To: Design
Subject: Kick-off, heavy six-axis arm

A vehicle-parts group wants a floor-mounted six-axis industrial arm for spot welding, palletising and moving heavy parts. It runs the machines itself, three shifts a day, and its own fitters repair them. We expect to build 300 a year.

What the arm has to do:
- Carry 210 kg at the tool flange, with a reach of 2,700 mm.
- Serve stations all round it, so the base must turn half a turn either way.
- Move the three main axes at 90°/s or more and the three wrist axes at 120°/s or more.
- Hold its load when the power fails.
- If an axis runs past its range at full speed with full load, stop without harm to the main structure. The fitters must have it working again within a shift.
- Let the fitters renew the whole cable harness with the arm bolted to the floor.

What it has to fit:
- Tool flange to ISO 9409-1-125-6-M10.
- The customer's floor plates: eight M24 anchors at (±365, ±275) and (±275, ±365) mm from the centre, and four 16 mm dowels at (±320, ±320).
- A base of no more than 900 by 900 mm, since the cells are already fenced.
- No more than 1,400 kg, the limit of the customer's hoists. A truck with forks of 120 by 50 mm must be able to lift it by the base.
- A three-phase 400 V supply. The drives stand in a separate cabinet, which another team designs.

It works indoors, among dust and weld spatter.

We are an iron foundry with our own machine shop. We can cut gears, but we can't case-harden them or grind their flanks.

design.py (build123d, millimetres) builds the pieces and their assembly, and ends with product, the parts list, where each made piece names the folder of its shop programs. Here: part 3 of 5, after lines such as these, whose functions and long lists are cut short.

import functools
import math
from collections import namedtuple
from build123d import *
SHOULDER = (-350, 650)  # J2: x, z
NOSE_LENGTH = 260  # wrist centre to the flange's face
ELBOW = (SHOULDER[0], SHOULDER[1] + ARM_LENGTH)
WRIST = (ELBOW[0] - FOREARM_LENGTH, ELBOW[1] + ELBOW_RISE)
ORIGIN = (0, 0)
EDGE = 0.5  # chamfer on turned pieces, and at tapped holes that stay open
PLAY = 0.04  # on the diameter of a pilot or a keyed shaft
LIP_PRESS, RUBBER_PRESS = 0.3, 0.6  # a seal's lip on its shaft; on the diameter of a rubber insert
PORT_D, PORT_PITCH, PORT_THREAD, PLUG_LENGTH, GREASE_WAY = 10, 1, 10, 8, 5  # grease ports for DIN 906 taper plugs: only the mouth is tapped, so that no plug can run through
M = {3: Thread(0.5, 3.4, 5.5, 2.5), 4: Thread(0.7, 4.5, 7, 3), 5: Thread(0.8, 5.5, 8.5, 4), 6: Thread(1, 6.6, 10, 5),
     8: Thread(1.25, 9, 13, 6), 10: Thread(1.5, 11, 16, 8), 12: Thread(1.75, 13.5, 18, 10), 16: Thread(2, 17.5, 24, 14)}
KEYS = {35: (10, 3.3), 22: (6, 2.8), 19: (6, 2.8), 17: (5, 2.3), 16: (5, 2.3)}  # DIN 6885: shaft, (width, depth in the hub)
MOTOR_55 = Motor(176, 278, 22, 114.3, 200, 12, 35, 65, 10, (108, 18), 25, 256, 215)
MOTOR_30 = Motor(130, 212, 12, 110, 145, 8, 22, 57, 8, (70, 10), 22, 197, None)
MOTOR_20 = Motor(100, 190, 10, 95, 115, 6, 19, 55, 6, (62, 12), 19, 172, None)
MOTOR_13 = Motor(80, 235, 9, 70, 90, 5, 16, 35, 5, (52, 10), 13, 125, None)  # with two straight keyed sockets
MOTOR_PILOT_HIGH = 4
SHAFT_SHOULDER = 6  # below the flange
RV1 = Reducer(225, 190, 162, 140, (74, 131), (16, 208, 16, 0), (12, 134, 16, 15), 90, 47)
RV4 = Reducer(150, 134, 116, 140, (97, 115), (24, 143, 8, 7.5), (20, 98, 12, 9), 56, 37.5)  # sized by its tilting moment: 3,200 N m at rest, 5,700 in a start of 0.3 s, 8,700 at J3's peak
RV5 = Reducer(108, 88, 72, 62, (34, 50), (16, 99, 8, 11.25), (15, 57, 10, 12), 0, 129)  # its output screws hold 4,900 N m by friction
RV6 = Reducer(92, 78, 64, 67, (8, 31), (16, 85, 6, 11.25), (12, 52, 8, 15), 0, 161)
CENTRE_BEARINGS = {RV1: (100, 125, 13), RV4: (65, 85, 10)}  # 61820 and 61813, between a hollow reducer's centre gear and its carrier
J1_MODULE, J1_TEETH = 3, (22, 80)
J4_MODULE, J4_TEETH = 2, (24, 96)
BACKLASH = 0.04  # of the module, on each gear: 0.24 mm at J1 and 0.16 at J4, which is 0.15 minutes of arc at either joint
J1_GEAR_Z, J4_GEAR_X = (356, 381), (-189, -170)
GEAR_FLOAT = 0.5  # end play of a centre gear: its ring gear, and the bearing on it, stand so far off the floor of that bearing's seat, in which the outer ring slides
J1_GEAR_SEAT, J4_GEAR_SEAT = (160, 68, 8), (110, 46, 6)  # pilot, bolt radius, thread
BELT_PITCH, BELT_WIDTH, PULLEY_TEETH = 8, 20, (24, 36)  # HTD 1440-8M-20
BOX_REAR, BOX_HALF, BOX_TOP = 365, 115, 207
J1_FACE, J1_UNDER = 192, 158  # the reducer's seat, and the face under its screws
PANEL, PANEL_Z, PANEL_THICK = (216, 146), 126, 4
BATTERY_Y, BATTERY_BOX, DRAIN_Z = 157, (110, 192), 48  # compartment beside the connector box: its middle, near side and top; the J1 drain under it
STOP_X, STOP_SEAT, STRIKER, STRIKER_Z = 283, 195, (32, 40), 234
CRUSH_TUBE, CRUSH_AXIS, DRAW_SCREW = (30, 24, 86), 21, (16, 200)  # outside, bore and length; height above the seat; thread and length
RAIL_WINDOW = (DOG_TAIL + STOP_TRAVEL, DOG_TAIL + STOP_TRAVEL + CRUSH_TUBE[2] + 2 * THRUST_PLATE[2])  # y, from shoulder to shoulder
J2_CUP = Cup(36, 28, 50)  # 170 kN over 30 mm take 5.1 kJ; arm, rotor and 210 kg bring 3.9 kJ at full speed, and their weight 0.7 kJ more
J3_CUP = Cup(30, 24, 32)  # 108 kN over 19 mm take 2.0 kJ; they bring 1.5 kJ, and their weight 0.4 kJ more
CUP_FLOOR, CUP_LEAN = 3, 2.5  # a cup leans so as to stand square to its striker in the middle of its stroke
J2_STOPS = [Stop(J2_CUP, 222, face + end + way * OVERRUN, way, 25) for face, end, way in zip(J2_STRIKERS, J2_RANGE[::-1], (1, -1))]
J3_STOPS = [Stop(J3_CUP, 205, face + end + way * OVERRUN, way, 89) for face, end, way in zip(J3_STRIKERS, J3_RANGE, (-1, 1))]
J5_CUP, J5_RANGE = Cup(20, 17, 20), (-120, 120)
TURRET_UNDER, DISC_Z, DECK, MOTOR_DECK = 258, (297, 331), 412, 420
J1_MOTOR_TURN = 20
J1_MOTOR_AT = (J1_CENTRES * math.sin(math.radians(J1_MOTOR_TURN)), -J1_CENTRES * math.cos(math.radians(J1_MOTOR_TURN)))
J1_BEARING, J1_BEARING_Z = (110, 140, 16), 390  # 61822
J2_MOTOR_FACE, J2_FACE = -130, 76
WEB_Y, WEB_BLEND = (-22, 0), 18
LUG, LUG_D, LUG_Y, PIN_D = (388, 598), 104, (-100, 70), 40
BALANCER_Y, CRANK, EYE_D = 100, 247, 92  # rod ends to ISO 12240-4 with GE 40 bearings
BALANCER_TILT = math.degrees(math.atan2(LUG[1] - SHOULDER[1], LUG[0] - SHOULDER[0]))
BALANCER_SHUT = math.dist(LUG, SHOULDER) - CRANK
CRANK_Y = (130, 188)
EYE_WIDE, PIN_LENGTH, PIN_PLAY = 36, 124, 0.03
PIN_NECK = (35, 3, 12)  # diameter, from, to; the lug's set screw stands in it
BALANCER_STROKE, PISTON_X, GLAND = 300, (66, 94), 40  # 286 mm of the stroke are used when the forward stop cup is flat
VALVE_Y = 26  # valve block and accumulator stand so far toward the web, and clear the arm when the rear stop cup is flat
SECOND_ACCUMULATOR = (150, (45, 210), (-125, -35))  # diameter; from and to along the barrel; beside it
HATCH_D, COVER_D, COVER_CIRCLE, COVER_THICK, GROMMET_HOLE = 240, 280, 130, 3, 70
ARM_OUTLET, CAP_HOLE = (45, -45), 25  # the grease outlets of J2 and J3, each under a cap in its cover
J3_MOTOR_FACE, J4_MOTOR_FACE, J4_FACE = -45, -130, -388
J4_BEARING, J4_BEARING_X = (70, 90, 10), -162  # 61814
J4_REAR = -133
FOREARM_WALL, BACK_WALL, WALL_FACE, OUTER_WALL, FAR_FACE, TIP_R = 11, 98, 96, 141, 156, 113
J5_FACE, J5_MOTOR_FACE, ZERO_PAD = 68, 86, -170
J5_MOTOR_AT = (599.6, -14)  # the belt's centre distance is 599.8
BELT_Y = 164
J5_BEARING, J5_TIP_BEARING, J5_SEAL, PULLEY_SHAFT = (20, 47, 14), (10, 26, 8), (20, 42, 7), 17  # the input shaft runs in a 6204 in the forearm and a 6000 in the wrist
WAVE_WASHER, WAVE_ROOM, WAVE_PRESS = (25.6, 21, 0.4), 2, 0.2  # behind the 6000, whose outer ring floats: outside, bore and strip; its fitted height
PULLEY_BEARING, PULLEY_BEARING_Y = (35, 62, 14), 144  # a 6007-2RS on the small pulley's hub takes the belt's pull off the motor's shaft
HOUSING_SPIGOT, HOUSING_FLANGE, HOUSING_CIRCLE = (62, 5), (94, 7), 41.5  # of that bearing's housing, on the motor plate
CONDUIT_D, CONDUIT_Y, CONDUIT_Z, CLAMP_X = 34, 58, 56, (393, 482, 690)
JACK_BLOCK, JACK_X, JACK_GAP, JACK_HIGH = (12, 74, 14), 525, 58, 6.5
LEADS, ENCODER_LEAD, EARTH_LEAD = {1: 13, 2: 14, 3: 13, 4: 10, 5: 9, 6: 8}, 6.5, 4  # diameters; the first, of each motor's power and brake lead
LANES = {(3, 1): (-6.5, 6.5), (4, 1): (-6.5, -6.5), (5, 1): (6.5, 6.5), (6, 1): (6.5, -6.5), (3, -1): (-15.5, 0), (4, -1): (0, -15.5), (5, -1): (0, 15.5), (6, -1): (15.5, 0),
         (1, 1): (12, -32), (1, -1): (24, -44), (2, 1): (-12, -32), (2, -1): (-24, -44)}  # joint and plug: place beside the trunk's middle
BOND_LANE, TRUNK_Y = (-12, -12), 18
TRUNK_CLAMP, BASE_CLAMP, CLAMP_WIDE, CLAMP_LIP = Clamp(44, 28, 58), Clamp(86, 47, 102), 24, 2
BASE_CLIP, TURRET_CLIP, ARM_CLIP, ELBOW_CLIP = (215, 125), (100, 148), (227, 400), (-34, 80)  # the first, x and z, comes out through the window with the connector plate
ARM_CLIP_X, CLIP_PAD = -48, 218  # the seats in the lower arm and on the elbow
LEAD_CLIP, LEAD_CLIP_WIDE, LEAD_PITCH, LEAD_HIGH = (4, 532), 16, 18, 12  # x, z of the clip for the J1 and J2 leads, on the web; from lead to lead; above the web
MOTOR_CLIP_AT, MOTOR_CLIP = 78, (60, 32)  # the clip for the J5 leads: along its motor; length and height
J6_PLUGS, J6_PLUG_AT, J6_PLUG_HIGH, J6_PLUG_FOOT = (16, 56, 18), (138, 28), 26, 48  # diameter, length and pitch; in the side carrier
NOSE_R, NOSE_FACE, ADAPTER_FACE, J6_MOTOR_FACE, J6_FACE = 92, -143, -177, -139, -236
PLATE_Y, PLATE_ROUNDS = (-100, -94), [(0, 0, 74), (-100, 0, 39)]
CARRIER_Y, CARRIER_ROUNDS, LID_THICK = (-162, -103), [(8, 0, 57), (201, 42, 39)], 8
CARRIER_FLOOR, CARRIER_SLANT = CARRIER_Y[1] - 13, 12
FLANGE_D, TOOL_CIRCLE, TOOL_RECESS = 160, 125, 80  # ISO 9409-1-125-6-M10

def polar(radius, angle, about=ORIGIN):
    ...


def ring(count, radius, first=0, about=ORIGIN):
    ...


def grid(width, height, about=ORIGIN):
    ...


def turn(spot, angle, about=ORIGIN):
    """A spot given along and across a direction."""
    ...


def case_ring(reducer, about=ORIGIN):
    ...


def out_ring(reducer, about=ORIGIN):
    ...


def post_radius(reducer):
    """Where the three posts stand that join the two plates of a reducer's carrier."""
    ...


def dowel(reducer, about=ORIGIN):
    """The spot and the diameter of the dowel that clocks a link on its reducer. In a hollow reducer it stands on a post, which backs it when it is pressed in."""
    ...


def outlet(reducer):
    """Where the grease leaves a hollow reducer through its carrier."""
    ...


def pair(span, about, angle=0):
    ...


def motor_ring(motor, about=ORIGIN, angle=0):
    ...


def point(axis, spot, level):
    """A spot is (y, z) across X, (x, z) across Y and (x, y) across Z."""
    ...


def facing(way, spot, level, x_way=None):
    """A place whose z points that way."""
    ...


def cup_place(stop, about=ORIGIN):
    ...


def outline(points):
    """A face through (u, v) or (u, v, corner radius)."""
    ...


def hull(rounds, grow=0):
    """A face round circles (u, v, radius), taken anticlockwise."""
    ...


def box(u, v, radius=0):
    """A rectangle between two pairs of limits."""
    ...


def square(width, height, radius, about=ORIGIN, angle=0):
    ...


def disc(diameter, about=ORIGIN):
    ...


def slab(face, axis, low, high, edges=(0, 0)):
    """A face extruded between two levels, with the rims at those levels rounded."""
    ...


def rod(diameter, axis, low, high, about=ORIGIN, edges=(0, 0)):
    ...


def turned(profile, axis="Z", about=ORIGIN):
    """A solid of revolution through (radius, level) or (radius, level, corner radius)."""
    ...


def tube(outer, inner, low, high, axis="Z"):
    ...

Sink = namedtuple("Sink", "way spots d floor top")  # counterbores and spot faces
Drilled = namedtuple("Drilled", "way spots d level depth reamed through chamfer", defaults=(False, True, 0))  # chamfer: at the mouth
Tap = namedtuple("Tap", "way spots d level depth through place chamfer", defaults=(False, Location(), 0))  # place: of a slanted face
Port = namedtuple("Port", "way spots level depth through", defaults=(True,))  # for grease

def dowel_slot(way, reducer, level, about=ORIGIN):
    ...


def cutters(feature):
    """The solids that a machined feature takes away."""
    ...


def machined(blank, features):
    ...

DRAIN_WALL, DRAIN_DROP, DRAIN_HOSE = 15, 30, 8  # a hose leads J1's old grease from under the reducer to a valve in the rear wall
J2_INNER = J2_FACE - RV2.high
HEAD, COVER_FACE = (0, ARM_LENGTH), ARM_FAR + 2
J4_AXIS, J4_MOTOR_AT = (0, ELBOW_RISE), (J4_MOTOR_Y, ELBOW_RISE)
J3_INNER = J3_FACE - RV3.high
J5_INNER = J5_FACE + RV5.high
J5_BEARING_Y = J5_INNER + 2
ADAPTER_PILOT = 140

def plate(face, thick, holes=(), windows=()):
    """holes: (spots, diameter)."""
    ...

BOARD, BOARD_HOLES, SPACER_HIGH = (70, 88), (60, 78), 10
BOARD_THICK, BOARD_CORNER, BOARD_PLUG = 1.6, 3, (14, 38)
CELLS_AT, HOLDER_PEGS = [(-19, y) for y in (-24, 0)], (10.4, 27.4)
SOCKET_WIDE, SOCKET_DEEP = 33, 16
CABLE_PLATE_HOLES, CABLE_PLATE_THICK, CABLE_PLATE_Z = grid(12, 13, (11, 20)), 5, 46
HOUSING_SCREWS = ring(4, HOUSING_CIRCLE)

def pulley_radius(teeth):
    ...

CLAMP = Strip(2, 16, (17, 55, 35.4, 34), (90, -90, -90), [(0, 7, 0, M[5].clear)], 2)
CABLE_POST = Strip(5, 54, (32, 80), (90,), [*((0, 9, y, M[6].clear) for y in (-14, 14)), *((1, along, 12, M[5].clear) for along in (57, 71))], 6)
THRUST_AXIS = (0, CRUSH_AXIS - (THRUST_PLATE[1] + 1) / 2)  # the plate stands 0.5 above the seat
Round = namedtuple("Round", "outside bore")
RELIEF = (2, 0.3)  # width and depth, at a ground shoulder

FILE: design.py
def stepped(steps, out):
    """The outline of steps as (radius, z), with every free corner chamfered; out is 1 on a shaft and -1 in a bore."""
    points = []
    for k, (d, low, high) in enumerate(steps):
        r = d / 2
        free = [not 0 <= n < len(steps) or out * (d - steps[n][0]) > 3 * EDGE for n in (k - 1, k + 1)]
        points += [(r - out * EDGE, low), (r, low + EDGE)] if free[0] else [(r, low)]
        points += [(r, high - EDGE), (r - out * EDGE, high)] if free[1] else [(r, high)]
    return points


def revolved(shape):
    low, high = shape.outside[0][1], shape.outside[-1][2]
    return turned(stepped(shape.outside, 1) + (stepped(shape.bore, -1)[::-1] if shape.bore else [(0, high), (0, low)]))


def relief(diameter, low):
    return tube(diameter + 1, round(diameter) - 2 * RELIEF[1], low, low + RELIEF[0])


def keyway(shaft, low, high, play=PLAY):
    width, depth = KEYS[shaft]
    return slab(box((0, shaft / 2 + depth - (0.3 if not play else 0)), (-(width + play) / 2, (width + play) / 2)), "Z", low, high)

def tooth_gaps(module, teeth, low, high):
    """The gaps of an involute gear of 20 degrees, with a tooth on +x."""
    pitch, angle = module * teeth / 2, math.radians(20)
    base, root, tip = pitch * math.cos(angle), pitch - 1.25 * module, pitch + module + 0.3
    involute = lambda a: math.tan(a) - a
    half = lambda r: math.degrees((math.pi / 2 + BACKLASH) * module / (2 * pitch) - involute(angle) + involute(math.acos(min(base / r, 1))))
    start = max(base, root + 0.3 * module)
    radii = [start + (tip - start) * share for share in (0, 0.06, 0.2, 0.45, 0.72, 1)]
    with BuildSketch() as gap:
        with BuildLine():
            flanks = [Spline(*(polar(r, side * half(r)) for r in radii)) for side in (1, -1)]
            Polyline(flanks[0] @ 0, polar(root, 0.7 * half(start)), polar(root, -0.7 * half(start)), flanks[1] @ 0)
            Polyline(flanks[0] @ 1, flanks[1] @ 1)
        make_face()
    tool = slab(gap.face(), "Z", low, high)
    return [Rot(0, 0, (k + 0.5) * 360 / teeth) * tool for k in range(teeth)]


def gear(shape, module, teeth, shaft=None, cuts=()):
    _, low, high = max(shape.outside)
    with BuildPart() as part:
        add(revolved(shape))
        add(tooth_gaps(module, teeth, low - 1, high + 0.5), mode=Mode.SUBTRACT)
        add([keyway(shaft, shape.outside[0][1], shape.outside[-1][2])] if shaft else [relief(*shape.outside[-1][:2]), *cutters(cuts[0])], mode=Mode.SUBTRACT)
    return part.part


def pinion_blank(motor, module, teeth, hub, wide):
    """In the motor's coordinates: the hub bears on the shaft's shoulder."""
    end = -motor.reach - 2
    return Round([(module * (teeth + 2), end, end + wide), (hub, end + wide, -SHAFT_SHOULDER)], [(motor.shaft, end, -SHAFT_SHOULDER)])


def ring_gear_blank(module, teeth, wide, seat, bearing, bearing_at, bore):
    top = bearing_at + bearing[2]
    return Round([(module * (teeth + 2), 0, wide), (bearing[0] + 7, wide, bearing_at), (bearing[0] + 0.02, bearing_at, top)], [(seat[0], 0, GEAR_PILOT), (bore, GEAR_PILOT, top)])


GEAR_PILOT = 4.5
J1_PINION = pinion_blank(MOTOR_55, J1_MODULE, J1_TEETH[0], 52, 31)
J4_PINION = pinion_blank(MOTOR_30, J4_MODULE, J4_TEETH[0], 36, 22)
J1_GEAR = ring_gear_blank(J1_MODULE, J1_TEETH[1], J1_GEAR_Z[1] - J1_GEAR_Z[0], J1_GEAR_SEAT, J1_BEARING, J1_BEARING_Z - J1_GEAR_Z[0], RV1.bore + 6)
J4_GEAR = ring_gear_blank(J4_MODULE, J4_TEETH[1], J4_GEAR_X[1] - J4_GEAR_X[0], J4_GEAR_SEAT, J4_BEARING, J4_BEARING_X - J4_GEAR_X[0], RV4.bore + 4)
J1_GEAR_CUTS, J4_GEAR_CUTS = ([Drilled("+Z", ring(6, seat[1]), M[seat[2]].clear, shape.outside[0][2], shape.outside[0][2])] for shape, seat in ((J1_GEAR, J1_GEAR_SEAT), (J4_GEAR, J4_GEAR_SEAT)))


def make_j1_pinion():
    return gear(J1_PINION, J1_MODULE, J1_TEETH[0], MOTOR_55.shaft)


def make_j4_pinion():
    return gear(J4_PINION, J4_MODULE, J4_TEETH[0], MOTOR_30.shaft)


def make_j1_ring_gear():
    return gear(J1_GEAR, J1_MODULE, J1_TEETH[1], cuts=J1_GEAR_CUTS)


def make_j4_ring_gear():
    return gear(J4_GEAR, J4_MODULE, J4_TEETH[1], cuts=J4_GEAR_CUTS)


def pulley_blank(teeth, shaft, hub):
    """z = 0 at the belt's outer edge; the flange on that side is a piece of its own. hub: each step's diameter, and the y at which it ends."""
    d, wide = 2 * pulley_radius(teeth), BELT_WIDTH + 2
    levels = [wide + 2, *(PULLEY_OUT - y for _, y in hub)]
    return Round([(d, 0, wide), (d + 8, wide, wide + 2), *((step[0], low, high) for step, low, high in zip(hub, levels, levels[1:]))], [(shaft, 0, levels[-1])])


PULLEY_OUT, PULLEY_SEAT = BELT_Y + BELT_WIDTH + 2, FAR_FACE + 1
HOUSING_END = PULLEY_BEARING_Y + PULLEY_BEARING[2]
SMALL_PULLEY = pulley_blank(PULLEY_TEETH[0], MOTOR_20.shaft, [(42, HOUSING_END), (PULLEY_BEARING[0] + 0.02, PULLEY_BEARING_Y), (PULLEY_BEARING[0] - 3, J5_MOTOR_FACE + SHAFT_SHOULDER)])
LARGE_PULLEY = pulley_blank(PULLEY_TEETH[1], PULLEY_SHAFT, [(25, PULLEY_SEAT)])
PULLEY_JOURNAL = SMALL_PULLEY.outside[3]
Groove = namedtuple("Groove", "deep root flank tip")  # depth, root radius, angle of each flank, tip radius
GROOVES = {24: Groove(3.3, 2.7, 11.3, 0.87), 36: Groove(3.6, 2.63, 7, 1.02)}  # HTD 8M to ISO 13050, by the number of teeth


def groove_line(teeth):
    """The groove on +x: from the rim over a tip radius, down the flank, round the root and out again."""
    g, r = GROOVES[teeth], pulley_radius(teeth)
    along, aside = polar(r - g.deep + g.root, -g.flank)  # the root's centre, along the flank and across it
    tip = (math.sqrt((r - g.tip) ** 2 - (aside + g.root + g.tip) ** 2), aside + g.root + g.tip)
    half = [turn(spot, g.flank) for spot in ([v * r / (r - g.tip) for v in tip], (tip[0], aside + g.root), (along, aside + g.root))]
    other = [(u, -v) for u, v in half[::-1]]
    return [RadiusArc(half[0], half[1], g.tip), Line(*half[1:]), ThreePointArc(half[2], (r - g.deep, 0), other[0]), Line(*other[:2]), RadiusArc(other[1], other[2], g.tip)]


def pulley(shape, teeth):
    r, wide, groove = pulley_radius(teeth), shape.outside[0][2], groove_line(teeth)
    land = RadiusArc(groove[0] @ 0, (groove[-1] @ 1).rotate(Axis.Z, 360 / teeth), -r)
    rim = Face(Wire([edge.rotate(Axis.Z, 360 * k / teeth) for k in range(teeth) for line in (*groove, land) for edge in line.edges()]))
    with BuildPart() as part:
        add(revolved(shape))
        add([keyway(shape.bore[0][0], *shape.bore[0][1:]), slab(disc(2 * r + 4), "Z", -1, wide) - slab(rim, "Z", -1, wide)], mode=Mode.SUBTRACT)
    return part.part


def make_small_pulley():
    with BuildPart() as part:
        add(pulley(SMALL_PULLEY, PULLEY_TEETH[0]))
        add(relief(*PULLEY_JOURNAL[:2]), mode=Mode.SUBTRACT)
    return part.part


def make_large_pulley():
    return pulley(LARGE_PULLEY, PULLEY_TEETH[1])


# z = 0 on the motor plate's back, rising toward the belt; the bearing's outer ring floats in its seat
HOUSING_HIGH = HOUSING_END - WALL_FACE
HOUSING = Round([(HOUSING_SPIGOT[0] - PLAY, -HOUSING_SPIGOT[1], 0), (HOUSING_FLANGE[0], 0, HOUSING_FLANGE[1]), (PULLEY_BEARING[1] + 10, HOUSING_FLANGE[1], HOUSING_HIGH)],
                [(54, -HOUSING_SPIGOT[1], HOUSING_HIGH - PULLEY_BEARING[2] - 1), (PULLEY_BEARING[1], HOUSING_HIGH - PULLEY_BEARING[2] - 1, HOUSING_HIGH)])
HOUSING_CUTS = [Drilled("-Z", HOUSING_SCREWS, M[5].clear, 0, HOUSING_FLANGE[1])]


def make_pulley_bearing_housing():
    return machined(revolved(HOUSING), HOUSING_CUTS)


def cup_shape(cup):
    return Round([(cup.outside, 0, cup.high)], [(M[6].clear, 0, CUP_FLOOR), (cup.bore, CUP_FLOOR, cup.high)])


def stop_cup(cup):
    """Its screw's head stays under the folds."""
    return turned(stepped(cup_shape(cup).outside, 1) + [(cup.bore / 2 + EDGE, cup.high), (cup.bore / 2, cup.high - EDGE), (cup.bore / 2, CUP_FLOOR, 0.4), (M[6].clear / 2, CUP_FLOOR), (M[6].clear / 2, 0)])


def make_j2_stop_cup():
    return stop_cup(J2_CUP)


def make_j3_stop_cup():
    return stop_cup(J3_CUP)


def make_j5_stop_cup():
    return stop_cup(J5_CUP)


TUBE_GROOVE = (1.6, 18, 2.7)  # depth, start and width, for an O-ring of 2
TUBE_LEAD_IN = (2, 5.5)  # a side, and long: 20 degrees, so that the seal's lip rides up without folding


def cable_tube(bore, inside, length):
    """Its collar is clamped between the reducer's carrier and the link; the lip seal runs on its far end."""
    return Round([(bore + 3, 0, 4), (bore - PLAY, 4, 40), (bore - 0.1, 40, length)], [(inside, 0, length)])


def tube_root(shape):
    return round(shape.outside[1][0]) - 2 * TUBE_GROOVE[0]


def tube_outline(shape):
    d, _, end = shape.outside[-1]
    return [*stepped(shape.outside, 1)[:-2], (d / 2, end - TUBE_LEAD_IN[1]), (d / 2 - TUBE_LEAD_IN[0], end)]


def grooved_tube(shape):
    _, start, width = TUBE_GROOVE
    with BuildPart() as part:
        add(turned(tube_outline(shape) + stepped(shape.bore, -1)[::-1]))
        add(tube(shape.outside[0][0], tube_root(shape), start, start + width), mode=Mode.SUBTRACT)
    return part.part


J1_TUBE = cable_tube(RV1.bore, 81, MOTOR_DECK + 4 - J1_FACE)
J4_TUBE = cable_tube(RV4.bore, 48, J4_REAR + 2 - J4_FACE)


def make_j1_cable_tube():
    return grooved_tube(J1_TUBE)


def make_j4_cable_tube():
    return grooved_tube(J4_TUBE)


PIN_HEAD = 8
CLIP_GROOVE = (37.5, 1.85, PIN_LENGTH - (CRANK_Y[1] - BALANCER_Y + EYE_WIDE / 2) - 2.15)  # DIN 471, 40: diameter, width, from the tip
BALANCER_PIN = Round([(PIN_D - PIN_PLAY, 0, PIN_LENGTH), (56, PIN_LENGTH, PIN_LENGTH + PIN_HEAD)], None)


def make_balancer_pin():
    with BuildPart() as part:
        add(revolved(BALANCER_PIN))
        add([tube(50, *PIN_NECK), tube(50, CLIP_GROOVE[0], CLIP_GROOVE[2], CLIP_GROOVE[2] + CLIP_GROOVE[1]), relief(PIN_D, PIN_LENGTH - RELIEF[0])], mode=Mode.SUBTRACT)
    return part.part


# z = 0 at the J6 motor's flange, rising toward the tool
ADAPTER_HIGH, ADAPTER_STEP = J6_MOTOR_FACE - ADAPTER_FACE, J6_MOTOR_FACE - NOSE_FACE
ADAPTER = Round([(ADAPTER_PILOT - 2 * PLAY, 0, ADAPTER_STEP), (2 * NOSE_R, ADAPTER_STEP, ADAPTER_HIGH)], [(MOTOR_13.pilot, 0, 12), (MOTOR_13.pilot + 1, 12, ADAPTER_HIGH - 10), (2 * RV6.body, ADAPTER_HIGH - 10, ADAPTER_HIGH)])
J6_GREASE, ADAPTER_TURN = (0, 21.5), 135  # the inlet lies between the top and the near side
ADAPTER_CUTS = [Drilled("+Z", case_ring(RV6), M[6].clear, ADAPTER_HIGH, ADAPTER_HIGH - ADAPTER_STEP), Tap("-Z", motor_ring(MOTOR_13, ORIGIN, ADAPTER_TURN), 5, 0, 13),
                Port("+Y", [J6_GREASE], NOSE_R, 13, False), Drilled("+Y", [J6_GREASE], GREASE_WAY, NOSE_R - 13, NOSE_R - 13 - MOTOR_13.pilot / 2)]


def make_nose_adapter():
    return machined(revolved(ADAPTER), ADAPTER_CUTS)


# z = 0 on the J6 reducer's output face
FLANGE_HIGH = NOSE_LENGTH + J6_FACE
FLANGE = Round([(FLANGE_D - PLAY, -3, FLANGE_HIGH)], [(2 * RV6.out, -3, 0), (0, 0, FLANGE_HIGH - 8), (TOOL_RECESS, FLANGE_HIGH - 8, FLANGE_HIGH)])
FLANGE_CUTS = [Sink("+Z", out_ring(RV6), 14, FLANGE_HIGH - 10, FLANGE_HIGH + 1), Drilled("+Z", out_ring(RV6), M[8].clear, FLANGE_HIGH, FLANGE_HIGH),
               Tap("+Z", ring(6, TOOL_CIRCLE / 2), 10, FLANGE_HIGH, 15), Drilled("+Z", [polar(TOOL_CIRCLE / 2, 90)], 10, FLANGE_HIGH, 12, True, False), dowel_slot("-Z", RV6, 0),
               Port("+Z", [ORIGIN], FLANGE_HIGH - 8, FLANGE_HIGH - 8), Drilled("+Y", [(0, 3)], 3, FLANGE_D / 2, 1.5, False, False)]  # the grease outlet, and the witness mark on top


def make_tool_flange():
    with BuildPart() as part:
        add(revolved(Round(FLANGE.outside, None)))
        add([turned([(0, -3), (RV6.out + EDGE, -3), (RV6.out, -3 + EDGE), (RV6.out, 0), (0, 0)]),
             turned([(0, FLANGE_HIGH - 8), (TOOL_RECESS / 2, FLANGE_HIGH - 8), (TOOL_RECESS / 2, FLANGE_HIGH - EDGE), (TOOL_RECESS / 2 + EDGE, FLANGE_HIGH), (0, FLANGE_HIGH)])], mode=Mode.SUBTRACT)
    return machined(part.part, FLANGE_CUTS)


def make_battery_board():
    return plate(square(*BOARD, BOARD_CORNER), BOARD_THICK, [(grid(*BOARD_HOLES), 3.2), ([(x + peg, y) for x, y in CELLS_AT for peg in HOLDER_PEGS], 3.2)])


# ---------------------------------------------------------------- Servo motors: z = 0 on the flange, the shaft points to -z, the plugs lie on +x
def plug_mouth(motor, side):
    """Side 1 takes power and brake, side -1 the encoder. The J6 motor's sockets are straight."""
    if motor is MOTOR_13:
        return (motor.frame / 2 + motor.plug, -side * 0.6 * motor.plug, motor.plug_at)
    return (motor.frame / 2 + motor.plug, side * motor.plug, motor.plug_at - 2.1 * motor.plug)


def motor_bearings(motor):
    """Bore, outside, width, and the two places."""
    wide = round(0.1 * motor.frame)
    return motor.shaft + 5, round(0.45 * motor.frame), wide, (2, round(0.68 * motor.length))


def motor_seal(motor):
    return motor.shaft + 5, motor.shaft + 17, 5


def ball_bearing(bore, outside, wide):
    r0, r1 = bore / 2, outside / 2
    a, b, waist = r0 + 0.3 * (r1 - r0), r0 + 0.7 * (r1 - r0), 0.12 * wide
    return turned([(r0, 0), (a, 0), (a, waist), (b, waist), (b, 0), (r1, 0), (r1, wide), (b, wide), (b, wide - waist), (a, wide - waist), (a, wide), (r0, wide)])


def motor_corner(motor):
    """From the axis to the flats that clear the mounting screws."""
    return motor.circle / 2 - M[motor.screw].head / 2 - 1.5


def eye_place(motor):
    return Plane((*polar(motor_corner(motor), -45), motor.eye), (0, 0, 1), (1, -1, 0)).location


MOTOR_CLIP_TAP = 10


def motor_clip_place(motor):
    return facing("+X", (0, MOTOR_CLIP_AT), motor.frame / 2 - 1)


def make_eye_bolt():
    with BuildPart() as part:
        add([turned([(0, -10), (3, -10), (3, 0), (7, 0), (6, 4), (0, 4)]), Solid.make_torus(13, 3.5, Plane((0, 0, 18), z_dir=(1, 0, 0)))])
    return part.part


def make_motor_housing(motor):
    half, long, (cap, cap_high) = motor.frame / 2, motor.length, motor.cap
    flat, notch = 0.62 * half, motor_corner(motor) * math.sqrt(2) - 0.62 * half
    section = outline([turn(p, 90 * k) + ((2,) if p[0] > notch or p[1] > notch else ()) for k in range(4) for p in ((half - 1, flat), (notch, flat), (flat, notch), (flat, half - 1))])
    _, seat, wide, (front, rear) = motor_bearings(motor)
    room, neck = 0.37 * motor.frame, motor_seal(motor)[1] / 2
    with BuildPart() as part:
        add(slab(square(motor.frame, motor.frame, 0.11 * motor.frame), "Z", 0, motor.flange))
        add([slab(section, "Z", motor.flange, long), rod(motor.pilot - PLAY, "Z", -MOTOR_PILOT_HIGH, 0)])
        end = [slab(outline([polar(0.9 * half, 45 * k + 22.5 + (-1) ** k * 5) for k in range(8)]), "Z", long, long + 3), turned([(0, long), (cap / 2, long), (0.43 * cap, long + cap_high, 3), (0, long + cap_high)])]
        ties = [turn((0.9 * half, side * 0.53 * half), 90 * k) for k in range(4) for side in (1, -1)]
        end += [rod(0.055 * motor.frame, "Z", long, long + 5, spot) - rod(0.028 * motor.frame, "Z", long + 2, long + 5, spot) for spot in ties]  # tie bolts
        end += [rod(0.03 * motor.frame, "Z", long, long + 4.5, spot) for spot in ring(8, 0.75 * half, 22.5)]
        for side in (1, -1):
            x, y, mouth = plug_mouth(motor, side)
            r = motor.plug / 2
            end += [rod(motor.plug, "X", half - 3, x, (y, mouth))] if motor is MOTOR_13 else [
                    turned([(0, mouth), (r, mouth), (r, mouth + r), (0.85 * r, mouth + r), (0.85 * r, mouth + 2 * r), (r, mouth + 2 * r), (r, motor.plug_at + r, 0.8 * r), (0, motor.plug_at + r)], "Z", (x, y)),
                    rod(0.9 * motor.plug, "X", half - 3, x, (y, motor.plug_at - 0.2 * r))]
        add(end)
        if motor.frame == MOTOR_55.frame:  # the plate under the plugs, flutes along two sides, and spare holes for the eye bolt
            add(slab(box((-50, 50), (motor.plug_at - 96, motor.plug_at + 16), 4), "X", half - 3, half + 8))
            add([rod(26, "Z", motor.flange, long + 1, spot) for spot in grid(0.72 * half, 2 * half + 18)], mode=Mode.SUBTRACT)
            add([Rot(0, 0, angle) * rod(7, "X", motor_corner(motor) - 8, motor_corner(motor) + 1, (0, z)) for angle, z in ((225, 70), (135, long - 45))], mode=Mode.SUBTRACT)
        if motor is MOTOR_20:
            add(motor_clip_place(motor) * rod(5, "Z", -MOTOR_CLIP_TAP, 0), mode=Mode.SUBTRACT)
        if motor.eye:
            add(eye_place(motor) * rod(6, "Z", -13, 0), mode=Mode.SUBTRACT)
        inside = turned([(0, -10), (neck, -10), (neck, front), (seat / 2, front), (seat / 2, front + wide + 4), (room, front + wide + 4), (room, rear), (seat / 2, rear), (seat / 2, rear + wide), (room, rear + wide),
                         (room, long - 6), (0.37 * cap, long - 6), (0.37 * cap, long + cap_high - 3), (0, long + cap_high - 3)])
        add([inside, *(rod(M[motor.screw].clear, "Z", 0, motor.flange, spot) for spot in motor_ring(motor))], mode=Mode.SUBTRACT)
    return part.part


def make_motor_stator(motor):
    out, bore, low, high = 0.37 * motor.frame, 0.24 * motor.frame, round(0.2 * motor.length), round(0.58 * motor.length)
    head = 0.07 * motor.length
    return turned([(bore, low), (bore + 2, low), (bore + 2, low - head, 2), (out - 2, low - head, 2), (out - 2, low), (out, low), (out, high), (out - 2, high), (out - 2, high + head, 2), (bore + 2, high + head, 2), (bore + 2, high), (bore, high)])


def make_motor_rotor(motor):
    bore, _, wide, (front, rear) = motor_bearings(motor)
    r, journal, magnets, low, high = (motor.shaft - PLAY / 2) / 2, bore / 2 - 0.02, 0.24 * motor.frame - 1, round(0.2 * motor.length), round(0.58 * motor.length)
    tail, tap = round(0.92 * motor.length), motor.end_tap / 2
    with BuildPart() as part:
        add(turned([(0, 3 * motor.end_tap - motor.reach), (tap, 3 * motor.end_tap - motor.reach), (tap, -motor.reach), (r - 1, -motor.reach), (r, 1 - motor.reach), (r, -SHAFT_SHOULDER), (journal, -SHAFT_SHOULDER),
                    (journal, front + wide + 0.05), (journal + 2, front + wide + 0.05), (journal + 2, low), (magnets, low), (magnets, high), (journal + 2, high), (journal + 2, rear - 0.05), (journal, rear - 0.05),
                    (journal, tail), (4.5, tail), (4.5, motor.length), (0, motor.length)]))
        add(keyway(motor.shaft, 3 - motor.reach, -SHAFT_SHOULDER - 4, 0) - rod(motor.shaft - 4, "Z", -100, 0))
    return part.part


def make_motor_bearing(motor):
    return ball_bearing(*motor_bearings(motor)[:3])


def make_motor_seal(motor):
    return lip_seal(*motor_seal(motor))


def make_motor_brake(motor):
    bore, _, wide, (_, rear) = motor_bearings(motor)
    low, high, out = rear + wide, round(0.91 * motor.length), 0.35 * motor.frame
    return turned([(bore / 2 + 6, low), (out, low), (out, high - 14), (out - 5, high - 14), (out - 5, high - 6), (out, high - 6), (out, high), (bore / 2 + 0.5, high), (bore / 2 + 0.5, high - 14), (bore / 2 + 6, high - 14)])


def make_motor_encoder(motor):
    low, high, out = round(0.92 * motor.length) + 2, motor.length + motor.cap[1] - 3, 0.37 * motor.cap[0]
    return turned([(5, low), (out, low), (out, high), (0, high), (0, motor.length + 1), (5, motor.length + 1)])


# ---------------------------------------------------------------- Cycloidal reducers; teeth and needles aren't drawn, and discs and cranks stand still in the carrier
Layout = namedtuple("Layout", "start end seat journal bearings discs crank sun gears")


def layout(rv):
    """Levels and radii inside a reducer. A solid one has its spur gears in the output face, a hollow one at the input end."""
    h = rv.high
    start, end = round(0.16 * h) if rv.bore else 2, max(rv.flange[1], h - max(5, round(0.075 * h)))
    at = lambda *shares: tuple(round(start + s * (end - start)) for s in shares)
    crank, sun = (round(0.66 * rv.out), rv.bore / 2 + round(0.12 * rv.out)) if rv.bore else (round(0.4 * rv.out), round(0.13 * rv.out))
    gears = (0, start - 4) if rv.bore else (round(0.84 * h), h - 3)
    return Layout(start, end, (rv.out + rv.body) / 2, 0.95 * rv.out, at(0.03, 0.7, 0.17), at(0.23, 0.44, 0.63, 0.87), crank, sun, gears)


def o_ring(rv):
    """Bore, cord and level of the O-ring on the case's pilot."""
    cord = 3 if rv.body > 80 else 2
    return round(2 * rv.body - 1.6 * cord, 1), cord, rv.flange[0] - (10 if cord == 3 else 3.2)


def pilot_radius(radius):
    """A large pilot needs more play than a small one."""
    return radius - max(PLAY, round(radius / 2000, 2)) / 2


def make_reducer_case(rv):
    lay, body, (low, high) = layout(rv), pilot_radius(rv.body), rv.flange
    bore, cord, level = o_ring(rv)
    pins, first, second = lay.seat - 3, lay.bearings[0] + lay.bearings[2] - lay.start, lay.bearings[1]
    nose = [(body, high), (body, lay.end - 1), (body - 1, lay.end)] if lay.end > high else []
    groove = [(body, level - 0.68 * cord), (bore / 2, level - 0.68 * cord), (bore / 2, level + 0.68 * cord), (body, level + 0.68 * cord)]
    thread = rv.case_bolts[2]
    with BuildPart() as part:
        add(turned([(lay.seat, lay.start), (body - 0.5, lay.start), (body, lay.start + 0.5), *groove, (body, low), (rv.rim, low), (rv.rim, high - 1), (rv.rim - 1, high), *nose,
                    (lay.seat, lay.end), (lay.seat, second), (pins, second), (pins, first), (lay.seat, first)]))
        cuts = [rod(M[thread].clear, "Z", low, high, spot) for spot in case_ring(rv)]
        if rv is RV1:  # sunk screws, and the pockets between them
            cuts += [rod(26, "Z", high - 17, high, spot) for spot in case_ring(rv)]
            cuts += [slab(square(56, 50, 6, polar(rv.rim + 2, a), a), "Z", low + 3, low + 32) for a in (11.25 + 22.5 * k for k in range(16))]
        add(cuts, mode=Mode.SUBTRACT)
    return part.part


def out_thread_depth(rv):
    return min(2 * rv.out_bolts[2] + 3, rv.high - layout(rv).discs[2] - 5)


def crank_radius(rv):
    return round(0.1 * rv.out)


def make_reducer_carrier(rv):
    lay, h, out = layout(rv), rv.high, pilot_radius(rv.out)
    journal, centre = lay.journal - 0.02, rv.bore / 2 + 3 if rv.bore else round(0.25 * rv.out)
    lip, below, above = lay.bearings[1] + lay.bearings[2] - lay.start + 0.05, lay.discs[0] - 1, lay.discs[2] + 2
    recess = [(rv.bore / 2 + 2, h), (rv.bore / 2 + 2, h - 4), (rv.bore / 2 + 0.8, h - 4), (rv.bore / 2, h - 4.8), (rv.bore / 2, above)] if rv.bore else [(0.69 * rv.out, h), (0.69 * rv.out, lay.gears[0] - 1), (centre, lay.gears[0] - 1), (centre, above)]
    posts, (pin_at, pin) = ring(3, post_radius(rv), 60), dowel(rv)
    with BuildPart() as part:
        add(turned([(journal, above), (journal, lip), (out, lip), (out, h - 0.5), (out - 0.5, h), *recess]))
        add([turned([(centre, lay.start), (journal + 2, lay.start), (journal + 2, lay.bearings[0] - 0.05), (journal, lay.bearings[0] - 0.05), (journal, below), (centre, below)]),
             *(rod(0.32 * rv.out, "Z", below, above, spot) for spot in posts)])
        add([*(rod(2 * crank_radius(rv), "Z", 0, lay.gears[0] if not rv.bore else above + 12, spot) for spot in ring(3, lay.crank)),
             *(rod(rv.out_bolts[2], "Z", h - out_thread_depth(rv), h, spot) for spot in out_ring(rv)), rod(pin, "Z", h - 1.5 * pin, h, pin_at)], mode=Mode.SUBTRACT)
        if rv.bore:  # the seat of the centre gear's bearing, and the way out for the grease
            bore, outside, wide = CENTRE_BEARINGS[rv]
            add([rod(outside, "Z", lay.start, lay.start + wide), rod((bore + outside) / 2, "Z", lay.start, lay.start + wide + 1), rod(PORT_D, "Z", above, h, (0, -outlet(rv)[1]))], mode=Mode.SUBTRACT)
    return part.part


def make_reducer_bearing(rv):
    lay = layout(rv)
    return ball_bearing(2 * lay.journal, 2 * lay.seat, lay.bearings[2] - lay.start)


def make_centre_bearing(rv):
    return ball_bearing(*CENTRE_BEARINGS[rv])


def make_reducer_disc(rv):
    lay = layout(rv)
    holes = [(ring(3, lay.crank), 2 * crank_radius(rv) + 3), (ring(3, post_radius(rv), 60), 0.32 * rv.out + 4), ([ORIGIN], rv.bore + 8 if rv.bore else 0.5 * rv.out)]
    return plate(disc(2 * lay.seat - 7), lay.discs[1] - lay.discs[0] - 1, holes)


def make_reducer_crank(rv):
    lay, r = layout(rv), crank_radius(rv)
    wheel, (low, high) = lay.crank - lay.sun - 0.3, lay.gears
    cams = [(r, lay.discs[0]), (r + 1.5, lay.discs[0]), (r + 1.5, lay.discs[2]), (r, lay.discs[2])]
    if rv.bore:
        return turned([(0, low), (wheel, low), (wheel, high), (r, high), *cams, (r, lay.discs[2] + 12), (0, lay.discs[2] + 12)])
    return turned([(0, lay.start), (r, lay.start), *cams, (r, low), (wheel, low), (wheel, high), (0, high)])


def lip_seal(shaft, outside, wide):
    r0, r1 = shaft / 2, outside / 2
    return turned([(r0 + 1, 0), (r1, 0), (r1, wide), (r1 - 0.25 * (r1 - r0), wide), (r1 - 0.25 * (r1 - r0), 0.3 * wide), (r0 + 0.35 * (r1 - r0), 0.3 * wide), (r0 + 0.35 * (r1 - r0), 0.8 * wide), (r0 - LIP_PRESS, 0.7 * wide)])


def seal_wide(rv):
    return layout(rv).end - layout(rv).discs[3] - 1


def make_reducer_seal(rv):
    return lip_seal(2 * rv.out, 2 * layout(rv).seat, seal_wide(rv))


def make_input_gear(rv, motor, flange, seat):
    """It sits on the motor's shaft, whose flange lies at z = flange, and reaches through the reducer; the draw screw's head bears at seat."""
    lay, screw = layout(rv), M[motor.end_tap]
    low, end, hub = flange + SHAFT_SHOULDER, flange + motor.reach + 1, min(motor.shaft / 2 + 7.5, round(0.25 * rv.out) - 2)
    with BuildPart() as part:
        add(turned([(motor.shaft / 2, low), (hub, low), (hub, end + 8), (lay.sun - 1, end + 14), (lay.sun - 1, lay.gears[0]), (lay.sun, lay.gears[0]), (lay.sun, lay.gears[1]),
                    (screw.head / 2 + 0.5, lay.gears[1]), (screw.head / 2 + 0.5, seat), (screw.clear / 2, seat), (screw.clear / 2, end), (motor.shaft / 2, end)]))
        add(keyway(motor.shaft, low, end), mode=Mode.SUBTRACT)
    return part.part


J5_SHAFT_END = J5_INNER - PULLEY_OUT + 1


def make_j5_input_shaft():
    """The bearing in the forearm locates it; a wave washer behind the one in the wrist presses it there with about 70 N."""
    lay, r, seat, front = layout(RV5), (PULLEY_SHAFT - PLAY / 2) / 2, J5_INNER - PULLEY_SEAT, J5_INNER - J5_BEARING_Y
    journal, tip, end = J5_BEARING[0] / 2 + 0.005, J5_TIP_BEARING[0] / 2 + 0.005, RV5.high + J5_TIP_BEARING[2]
    with BuildPart() as part:
        add(turned([(0, J5_SHAFT_END + 18), (3, J5_SHAFT_END + 18), (3, J5_SHAFT_END), (r, J5_SHAFT_END), (r, seat), (journal - 0.5, seat), (journal, seat + 1.5), (journal, front), (journal + 3, front), (journal + 3, 6),
                    (lay.sun - 1, 12), (lay.sun - 1, lay.gears[0]), (lay.sun, lay.gears[0]), (lay.sun, lay.gears[1]), (tip + 1.5, lay.gears[1]), (tip + 1.5, RV5.high), (tip, RV5.high), (tip, end - 0.5), (tip - 0.5, end), (0, end)]))
        add(make_key(), mode=Mode.SUBTRACT)
    return part.part


def make_key():
    r, width = PULLEY_SHAFT / 2, KEYS[PULLEY_SHAFT][0]
    return slab(square(width, 20, 2.4, (0, J5_SHAFT_END + 12)), "X", r - 3, r - 3 + width)


def make_centre_gear(rv, seat, face):
    """The hollow sun gear; the ring gear is screwed to its flange at z = face. Its shoulder stands on the centre bearing."""
    lay, bore, (pilot, radius, thread) = layout(rv), rv.bore / 2 + 2, seat
    flange, journal, end = face + 2 * thread, CENTRE_BEARINGS[rv][0] / 2 - 0.02, lay.start + CENTRE_BEARINGS[rv][2]
    with BuildPart() as part:
        add(turned([(bore, face), (pilot / 2 - 0.5, face), (pilot / 2 - PLAY / 2, face + 0.5), (pilot / 2 - PLAY / 2, flange), (lay.sun - 5, flange), (lay.sun - 5, 0), (lay.sun, 0), (lay.sun, lay.gears[1]),
                    (journal + 3, lay.gears[1]), (journal + 3, lay.start - 0.05), (journal, lay.start - 0.05), (journal, end), (bore, end)]))
        add([rod(thread, "Z", face, flange, spot) for spot in ring(6, radius)], mode=Mode.SUBTRACT)
    return part.part


# ---------------------------------------------------------------- Hydropneumatic balancer: x runs from the lug toward the arm, y = 0 is its middle plane
def balancer_eye(x, collar):
    """Its spherical bearing has a collar toward the lug that carries the pin."""
    with BuildPart() as part:
        add([rod(EYE_D, "Y", -EYE_WIDE / 2 + 2, EYE_WIDE / 2 - 2, (x, 0), (2, 2)), rod(52, "Y", *sorted((-collar * EYE_WIDE / 2, collar * (BALANCER_Y - LUG_Y[1] - 0.3))), (x, 0))])
    return part.part


def make_balancer_barrel():
    head = PISTON_X[1] + BALANCER_STROKE
    with BuildPart() as part:
        add(balancer_eye(0, 1))
        add([turned([(0, 26), (15, 26), (15, 50), (40, 54, 3), (40, head), (44, head), (44, head + GLAND, 2), (0, head + GLAND)], "X"), slab(box((310, 407), (VALVE_Y - 22, VALVE_Y + 22), 4), "Z", 10, 92, (0, 3))])
        add([accumulator(), second_accumulator(), *(rod(16, "Z", 88, 100, (x, VALVE_Y)) for x in (360, 379, 398))])
        add([rod(PIN_D, "Y", -40, 40), turned([(0, PISTON_X[0] - 2), (25, PISTON_X[0] - 2), (25, head), (16.03, head), (16.03, head + GLAND), (0, head + GLAND)], "X")], mode=Mode.SUBTRACT)
    return part.part


def make_balancer_rod():
    with BuildPart() as part:
        add(balancer_eye(BALANCER_SHUT, -1))
        add(turned([(0, PISTON_X[0]), (24.97, PISTON_X[0]), (24.97, PISTON_X[1]), (16, PISTON_X[1]), (16, BALANCER_SHUT - 26), (0, BALANCER_SHUT - 26)], "X"))
        add(rod(PIN_D, "Y", -40, 40, (BALANCER_SHUT, 0)), mode=Mode.SUBTRACT)
    return part.part


def accumulator():
    """A diaphragm accumulator with its gas valve, on an elbow from the valve block."""
    with BuildPart() as shell:
        add(turned([(0, -56), (62, -56, 52), (68, 4, 10), (64, 14, 6), (52, 50, 8), (12, 54), (12, 84, 2), (0, 84)]))
        add(turned([(0, -50), (56, -50, 46), (62, 4, 8), (47, 44, 6), (0, 47)]), mode=Mode.SUBTRACT)
    with BuildPart() as part:
        add(Pos(277, VALVE_Y, 124) * Rot(0, 0, -30) * Rot(0, -68, 0) * shell.part)
        add(slab(outline([(315, 90), (347, 90), (347, 106, 10), (315, 118)]), "Y", VALVE_Y - 12, VALVE_Y + 12, (4, 4)))
    return part.part


def second_accumulator():
    """It lies on a saddle beside the barrel, and is piped to the same oil."""
    d, (start, end), (y, z) = SECOND_ACCUMULATOR
    with BuildPart() as part:
        add(turned([(0, start - 20), (12, start - 20), (12, start), (d / 2, start, 58), (d / 2, end, 58), (16, end), (16, end + 16), (9, end + 16), (9, 282), (0, 282)], "X", (y, z)))
        add([slab(hull([(0, 0, 12), (y, z, 12)]), "X", 266, 290), slab(hull([(0, 0, 26), (y, z, 26)]), "X", 115, 140)])
        add(turned([(0, start + 7), (d / 2 - 7, start + 7, 51), (d / 2 - 7, end - 7, 51), (0, end - 7)], "X", (y, z)), mode=Mode.SUBTRACT)
    return part.part


# ---------------------------------------------------------------- Other bought parts
@functools.cache
def make_screw(d, length, kind="ISO4762"):
    tip, head, key = min(0.12 * d, 0.6), M[d].head / 2, M[d].key
    shank = [(0, -length), (d / 2 - tip, -length), (d / 2, tip - length)]
    if kind in ("ISO4026", "DIN906"):
        top, profile = 0, [*shank, (d / 2, 0), (0, 0)]
        key = d / 2
    elif kind == "ISO7380":
        top, head, key = 0.55 * d, {4: 3.8, 5: 4.75, 6: 5.25}[d], max(d - 2, 2.5)
        profile = [*shank, (d / 2, 0), (head, 0), (head, 0.15 * top), (0.78 * head, 0.62 * top), (0.42 * head, top), (0, top)]
    else:
        top, profile = d, [*shank, (d / 2, 0), (head, 0), (head, 0.9 * d), (head - 0.09 * d, d), (0, d)]
    with BuildPart() as part:
        add(turned(profile))
        with BuildSketch(Plane.XY.offset(top)):
            RegularPolygon(key / 2, 6, major_radius=False)
        extrude(amount=-(0.55 * top or 0.39 * d), mode=Mode.SUBTRACT)
    return part.part


def make_dowel(rv):
    d = dowel(rv)[1]
    return turned([(0, 0), (d / 2 - 0.3, 0), (d / 2, 1), (d / 2, 3 * d - 1), (d / 2 - 0.3, 3 * d), (0, 3 * d)])


def hexagon(across_flats, high, bore):
    with BuildPart() as part:
        with BuildSketch():
            RegularPolygon(across_flats / 2, 6, major_radius=False)
            Circle(bore / 2, mode=Mode.SUBTRACT)
        extrude(amount=high)
    return part.part


def raced_ring(bearing, outer):
    """The balls are drawn as one ring that goes with the inner race."""
    bore, outside, wide = bearing
    third = 0.32 * (outside - bore)
    with BuildPart() as part:
        add(tube(outside, outside - third, 0, wide) if outer else tube(bore + third, bore, 0, wide))
        with Locations((0, 0, wide / 2)):
            Torus((bore + outside) / 4, 0.14 * (outside - bore) + 0.04 * outer, mode=Mode.SUBTRACT if outer else Mode.ADD)
    return part.part


def make_o_ring(bore, cord):
    with BuildPart() as part:
        Torus((bore + cord) / 2, cord / 2)
    return part.part


def make_belt():
    """Its teeth aren't drawn."""
    rounds = [(0, 0, pulley_radius(PULLEY_TEETH[1])), (*J5_MOTOR_AT, pulley_radius(PULLEY_TEETH[0]))]
    return slab(hull(rounds, 2.6) - hull(rounds), "Y", BELT_Y + 1, BELT_Y + 1 + BELT_WIDTH)


def make_wave_washer():
    """Three waves, 3 high when free."""
    outside, bore, strip = WAVE_WASHER
    lift = lambda angle: (WAVE_ROOM + WAVE_PRESS - strip) * (1 - math.cos(math.radians(3 * angle))) / 2
    section = lambda angle: Rot(0, 0, angle) * Plane.XZ.location * box((bore / 2, outside / 2), (lift(angle), lift(angle) + strip))
    with BuildPart() as part:
        for start in range(0, 360, 120):
            loft([section(start + angle) for angle in range(0, 121, 10)])
    return part.part

def make_drain_elbow():
    with BuildPart() as part:
        add([rod(PORT_D, "Z", -PLUG_LENGTH, 0), slab(square(14, 14, 2), "Z", 0, DRAIN_DROP + 7), rod(DRAIN_HOSE + 4, "X", 0, 20, (0, DRAIN_DROP))])
        add([rod(6, "Z", -PLUG_LENGTH, DRAIN_DROP + 4), rod(6, "X", 0, 20, (0, DRAIN_DROP))], mode=Mode.SUBTRACT)
    return part.part


def make_drain_valve():
    with BuildPart() as part:
        add([hexagon(17, 8, 6), turned([(3, -DRAIN_WALL - 15), (4, -DRAIN_WALL - 15), (4, -PLUG_LENGTH), (PORT_D / 2, -PLUG_LENGTH), (PORT_D / 2, 0), (3, 0)]), rod(13, "Z", 8, 20, edges=(0, 2))])
    return part.part


TOOTHED_WASHER = 0.7


def make_toothed_washer():
    """Drawn flat, without its teeth."""
    return tube(11, 6.4, 0, TOOTHED_WASHER)


def make_circlip():
    r = CLIP_GROOVE[0] / 2
    with BuildPart() as part:
        with BuildSketch():
            add([disc(2 * r + 7, (-1, 0)), square(8, 15, 2.5, (r + 2.5, 0))])
            add([disc(2 * r), box((0, 2 * r), (-1, 1)), *(disc(2.5, (r + 3, y)) for y in (-4, 4))], mode=Mode.SUBTRACT)
        extrude(amount=1.75)
    return part.part


def rubber_ring(hole, sheet, flange, bore=0):
    """A grommet's outline about a hole in a sheet that lies on z = 0."""
    r = hole / 2
    return [(bore / 2, -flange), (r + 4, -flange, 1), (r + 4, 0), (r, 0), (r, sheet), (r + 4, sheet), (r + 4, sheet + flange, 1), (bore / 2, sheet + flange)]


GROMMET_GRIP = 18  # from the cover's underside to the middle of the insert


def make_grommet():
    """Its neck is stretched over a clamp insert, and so grips the harness on the joint's axis."""
    r, low, high = TRUNK_CLAMP.bore / 2, GROMMET_GRIP - CLAMP_WIDE / 2, GROMMET_GRIP + CLAMP_WIDE / 2
    neck = [(r + 9, low), (r + 7, high, 2), (r - CLAMP_LIP, high), (r - CLAMP_LIP, high - CLAMP_LIP), (r, high - CLAMP_LIP), (r, low + CLAMP_LIP), (r - CLAMP_LIP, low + CLAMP_LIP), (r - CLAMP_LIP, low - 1)]
    return turned(rubber_ring(GROMMET_HOLE, COVER_THICK, low - COVER_THICK, GROMMET_HOLE - 10)[:-1] + neck)


def make_cover_cap():
    r = (CAP_HOLE + RUBBER_PRESS) / 2
    return turned([(0, -4), (r - 1, -4), (r, -2), (r, COVER_THICK), (r + 4, COVER_THICK), (r + 4, COVER_THICK + 2.5, 1), (0, COVER_THICK + 2.5)])


def lead_size(joint, side):
    return LEADS[joint] if side > 0 else ENCODER_LEAD


def make_clamp_half(clamp):
    """The harness runs along y, and the other half is its mirror image in z = 0."""
    wide = CLAMP_WIDE / 2
    with BuildPart() as part:
        add(slab(square(clamp.span + 16, CLAMP_WIDE, 4), "Z", -clamp.half, 0))
        add([rod(clamp.bore, "Y", CLAMP_LIP - wide, wide - CLAMP_LIP), rod(clamp.bore - 2 * CLAMP_LIP, "Y", -wide, wide), *(rod(M[6].clear, "Z", -clamp.half, 0, spot) for spot in pair(clamp.span, ORIGIN))], mode=Mode.SUBTRACT)
    return part.part


def make_clamp_insert(clamp, first, middle=ORIGIN):
    """A hole for each lead from that joint on, and for the earth bond; the slits that open them aren't drawn."""
    wide = CLAMP_WIDE / 2 - CLAMP_LIP
    holes = [(lead_size(*lead), lane) for lead, lane in LANES.items() if lead[0] >= first] + [(EARTH_LEAD, BOND_LANE)]
    with BuildPart() as part:
        add(rod(clamp.bore + RUBBER_PRESS, "Z", -wide, wide, middle))
        add([rod(d, "Z", -wide, wide, lane) for d, lane in holes], mode=Mode.SUBTRACT)
    return part.part


def clip_lane(joint, side):
    """From the clip's screw to a lead of J1 or J2."""
    return (1 if joint == 1 else -1) * (1 if side > 0 else 2) * LEAD_PITCH


def make_lead_clip():
    """Its screw draws it shut on four leads, which run along y; its two halves are drawn as one."""
    half, long = LEAD_CLIP_WIDE / 2, 2 * LEAD_PITCH + 8
    with BuildPart() as part:
        add(slab(box((-long, long), (0, 2 * LEAD_HIGH), 3), "Y", -half, half))
        add([rod(M[6].clear, "Z", 0, 2 * LEAD_HIGH), *(rod(lead_size(*lead), "Y", -half, half, (clip_lane(*lead), LEAD_HIGH)) for lead in LANES if lead[0] < 3)], mode=Mode.SUBTRACT)
    return part.part


def make_motor_clip():
    """It grips the J5 motor's two leads in line with their plugs; its two halves are drawn as one."""
    half, (long, high) = LEAD_CLIP_WIDE / 2, MOTOR_CLIP
    with BuildPart() as part:
        add(slab(box((-long / 2, long / 2), (0, high), 3), "Y", -half, half))
        add([rod(M[5].clear, "Z", 0, high), *(rod(lead_size(5, side), "Y", -half, half, (side * MOTOR_20.plug, MOTOR_20.plug + 1)) for side in (1, -1))], mode=Mode.SUBTRACT)
    return part.part


def make_j6_plugs():
    """Both pairs, mated, on their holder."""
    d, long, pitch = J6_PLUGS
    with BuildPart() as part:
        add([slab(square(16, J6_PLUG_FOOT + 10, 3), "Z", 0, 3), slab(square(16, pitch + 8, 2), "Z", 3, J6_PLUG_HIGH)])
        add([turned([(0, -long / 2), (d / 2 - 2, -long / 2), (d / 2 - 2, 8 - long / 2), (d / 2, 10 - long / 2), (d / 2, long / 2 - 10), (d / 2 - 2, long / 2 - 8), (d / 2 - 2, long / 2), (0, long / 2)], "X", (y, J6_PLUG_HIGH)) for y in (-pitch / 2, pitch / 2)])
        add([rod(M[4].clear, "Z", 0, 3, spot) for spot in pair(J6_PLUG_FOOT, ORIGIN, 90)], mode=Mode.SUBTRACT)
    return part.part


def make_socket(socket):
    """Of its two locking levers, which are worked from its ends, only the cheeks are drawn."""
    with BuildPart() as part:
        add([slab(square(43, socket.holes[1] + 10, 4), "Z", 0, 4), slab(square(40, socket.length + 8, 4), "Z", 4, 25), slab(square(SOCKET_WIDE, socket.length, 2), "Z", -SOCKET_DEEP, 0)])
        for end in (1, -1):
            pivot = (end * (socket.length / 2 - 22), 13)
            add([rod(7, "X", -28.5, 28.5, pivot), *(slab(hull([(*pivot, 6), (end * (socket.length / 2 + 2), 21, 4)]), "X", side * 24, side * 27) for side in (1, -1))])
        add([slab(square(34, socket.length, 2), "Z", 12, 25), *(rod(M[4].clear, "Z", 0, 4, spot) for spot in grid(*socket.holes))], mode=Mode.SUBTRACT)
    return part.part


CONDUIT_PATH = [(777, 26, 25), (754, CONDUIT_Y, CONDUIT_Z), (372, CONDUIT_Y, CONDUIT_Z), (CARRIER_ROUNDS[1][0], CONDUIT_Y, CARRIER_ROUNDS[1][1]), (CARRIER_ROUNDS[1][0], CARRIER_FLOOR - 2, CARRIER_ROUNDS[1][1])]
CONDUIT_BENDS, CONDUIT_LANE, CONDUIT_GRIP = (36, 70, 70), 5.5, CLAMP_X[1] - CLAMP.width / 2


def make_conduit():
    with BuildPart() as part:
        with BuildLine():
            path = FilletPolyline(*CONDUIT_PATH, radius=CONDUIT_BENDS)
        with BuildSketch(Plane(CONDUIT_PATH[0], z_dir=Vector(CONDUIT_PATH[1]) - Vector(CONDUIT_PATH[0]))):
            Circle(CONDUIT_D / 2)
            Circle(CONDUIT_D / 2 - 2.5, mode=Mode.SUBTRACT)
        sweep(path=path)
        inside, outside = CARRIER_FLOOR, CARRIER_Y[1] - 7
        add(turned([(14.6, inside - 4), (20, inside - 4), (20, inside), (17.45, inside), (17.45, outside), (20, outside), (20, outside + 6), (14.6, outside + 6)], "Y", CARRIER_ROUNDS[1][:2]))  # gland, which grips the carrier's floor
        add(Pos(0, CONDUIT_Y, CONDUIT_Z) * tube(CONDUIT_D + 5, CONDUIT_D - 2, CONDUIT_GRIP - 6, CONDUIT_GRIP, "X"))  # collar against the middle clamp
        add(plate(disc(CONDUIT_D - 3), CLAMP.width, [([(CONDUIT_LANE, side * CONDUIT_LANE)], lead_size(6, side)) for side in (1, -1)]).moved(facing("+X", (CONDUIT_Y, CONDUIT_Z), CONDUIT_GRIP)))  # insert, by which that clamp grips the J6 leads
        add(slab(box((572, 652), (CONDUIT_Z - 11, CONDUIT_Z + 11), 8), "Y", CONDUIT_Y - CONDUIT_D, CONDUIT_Y), mode=Mode.SUBTRACT)  # where the J5 leads leave it
        add([turned([(15.6, x - 1.5), (19, x - 1.5), (19, x + 1.5), (15.6, x + 1.5)], "X", (CONDUIT_Y, CONDUIT_Z)) for x in (416, 560)], mode=Mode.SUBTRACT)  # joints of its sleeves
        add(Plane(CONDUIT_PATH[2], z_dir=Vector(CONDUIT_PATH[3]) - Vector(CONDUIT_PATH[2])) * tube(CONDUIT_D + 4, CONDUIT_D - 2.8, 50, 53), mode=Mode.SUBTRACT)
    return part.part


# ---------------------------------------------------------------- Places
HERE = Location()
AT_ARM, AT_ELBOW, AT_WRIST = (Pos(x, 0, z) for x, z in (SHOULDER, ELBOW, WRIST))
AT_M1 = Pos(*J1_MOTOR_AT, MOTOR_DECK) * Rot(0, 0, J1_MOTOR_TURN)
AT_M2 = facing("-Y", SHOULDER, J2_MOTOR_FACE)
AT_M3 = AT_ELBOW * facing("-Y", ORIGIN, J3_MOTOR_FACE)
AT_M4 = AT_ELBOW * facing("+X", J4_MOTOR_AT, J4_MOTOR_FACE, "-Y")
AT_M5 = AT_WRIST * facing("-Y", J5_MOTOR_AT, J5_MOTOR_FACE, "+Z")
AT_M6 = AT_WRIST * facing("+X", ORIGIN, J6_MOTOR_FACE, "-Y")
AT_R1 = facing("-Z", ORIGIN, J1_FACE + RV1.high)
AT_R2 = facing("+Y", SHOULDER, J2_INNER)
AT_R3 = AT_ELBOW * facing("+Y", ORIGIN, J3_INNER)
AT_R4 = AT_ELBOW * facing("-X", J4_AXIS, J4_FACE + RV4.high)
AT_R5 = AT_WRIST * facing("-Y", ORIGIN, J5_INNER)
AT_R6 = AT_WRIST * facing("-X", ORIGIN, J6_FACE + RV6.high, "-Y")
AT_PANEL = facing("+X", (0, PANEL_Z), BOX_REAR)
AT_BATTERY_LID = facing("+X", (BATTERY_Y, PANEL_Z), BOX_REAR)
AT_BOARD = AT_BATTERY_LID * Pos(0, 0, -SPACER_HIGH) * Rot(0, 180, 0)
AT_BALANCER = Pos(LUG[0], BALANCER_Y, LUG[1]) * Rot(0, -BALANCER_TILT, 0) * Rot(0, 0, 180)
POST_AT = (-60, -79)
AT_POST = Pos(*POST_AT, MOTOR_DECK) * Rot(0, 0, 90)
AT_CABLE_PLATE = facing("-Y", (POST_AT[0], MOTOR_DECK + CABLE_PLATE_Z), POST_AT[1] + CABLE_POST.legs[0] - CABLE_POST.thick / 2)
J4_GEAR_TURN = 180 / J4_TEETH[1]
AT_J1_GEAR = Pos(0, 0, J1_GEAR_Z[0] - GEAR_FLOAT) * Rot(0, 0, J1_MOTOR_TURN)
AT_J4_GEAR = AT_ELBOW * facing("+X", J4_AXIS, J4_GEAR_X[0] - GEAR_FLOAT) * Rot(0, 0, J4_GEAR_TURN)
AT_TUBES = (Pos(0, 0, J1_FACE), AT_ELBOW * facing("+X", J4_AXIS, J4_FACE))
AT_ADAPTER = AT_WRIST * facing("-X", ORIGIN, J6_MOTOR_FACE) * Rot(0, 0, ADAPTER_TURN)
AT_FLANGE = AT_WRIST * facing("-X", ORIGIN, J6_FACE, "-Y")
AT_LID = AT_WRIST * facing("-Y", ORIGIN, CARRIER_Y[0])
AT_JACK = AT_WRIST * facing("-Y", (JACK_X, J5_MOTOR_AT[1]), WALL_FACE)
AT_PULLEYS = (AT_WRIST * facing("-Y", J5_MOTOR_AT, PULLEY_OUT, "+Z"), AT_WRIST * facing("-Y", ORIGIN, PULLEY_OUT))
AT_COVERS = [AT_ARM * facing("+Y", spot, COVER_FACE) for spot in (ORIGIN, HEAD)]
AT_CLAMPS = (Pos(point("Y", BASE_CLIP, 0)) * Rot(0, 0, 90), Pos(*TURRET_CLIP, DECK + TRUNK_CLAMP.half),
             AT_ARM * facing("+X", ARM_CLIP, ARM_CLIP_X + TRUNK_CLAMP.half), AT_ELBOW * Pos(*ELBOW_CLIP, CLIP_PAD + TRUNK_CLAMP.half))
AT_LEAD_CLIP = facing("-Y", LEAD_CLIP, WEB_Y[0])
AT_J6_PLUGS = AT_WRIST * facing("-Y", J6_PLUG_AT, CARRIER_FLOOR) * Rot(0, 0, CARRIER_SLANT)
AT_WRIST_PLATE = AT_WRIST * facing("-Y", ORIGIN, PLATE_Y[1])
AT_HOUSING = AT_WRIST * facing("+Y", J5_MOTOR_AT, WALL_FACE)
AT_J5_BEARINGS = (AT_WRIST * facing("+Y", ORIGIN, J5_BEARING_Y), AT_WRIST * facing("-Y", ORIGIN, J5_FACE), AT_WRIST * facing("+Y", J5_MOTOR_AT, PULLEY_BEARING_Y))
AT_RAIL = Pos(STOP_X, 0, STOP_SEAT)
AT_THRUST = [AT_RAIL * facing(way, (0, CRUSH_AXIS - THRUST_AXIS[1]), y, x_way) for way, y, x_way in zip(("+Y", "-Y"), RAIL_WINDOW, ("-X", "+X"))]
AT_J2_CUPS, AT_J3_CUPS = [cup_place(stop, SHOULDER) for stop in J2_STOPS], [AT_ELBOW * cup_place(stop) for stop in J3_STOPS]
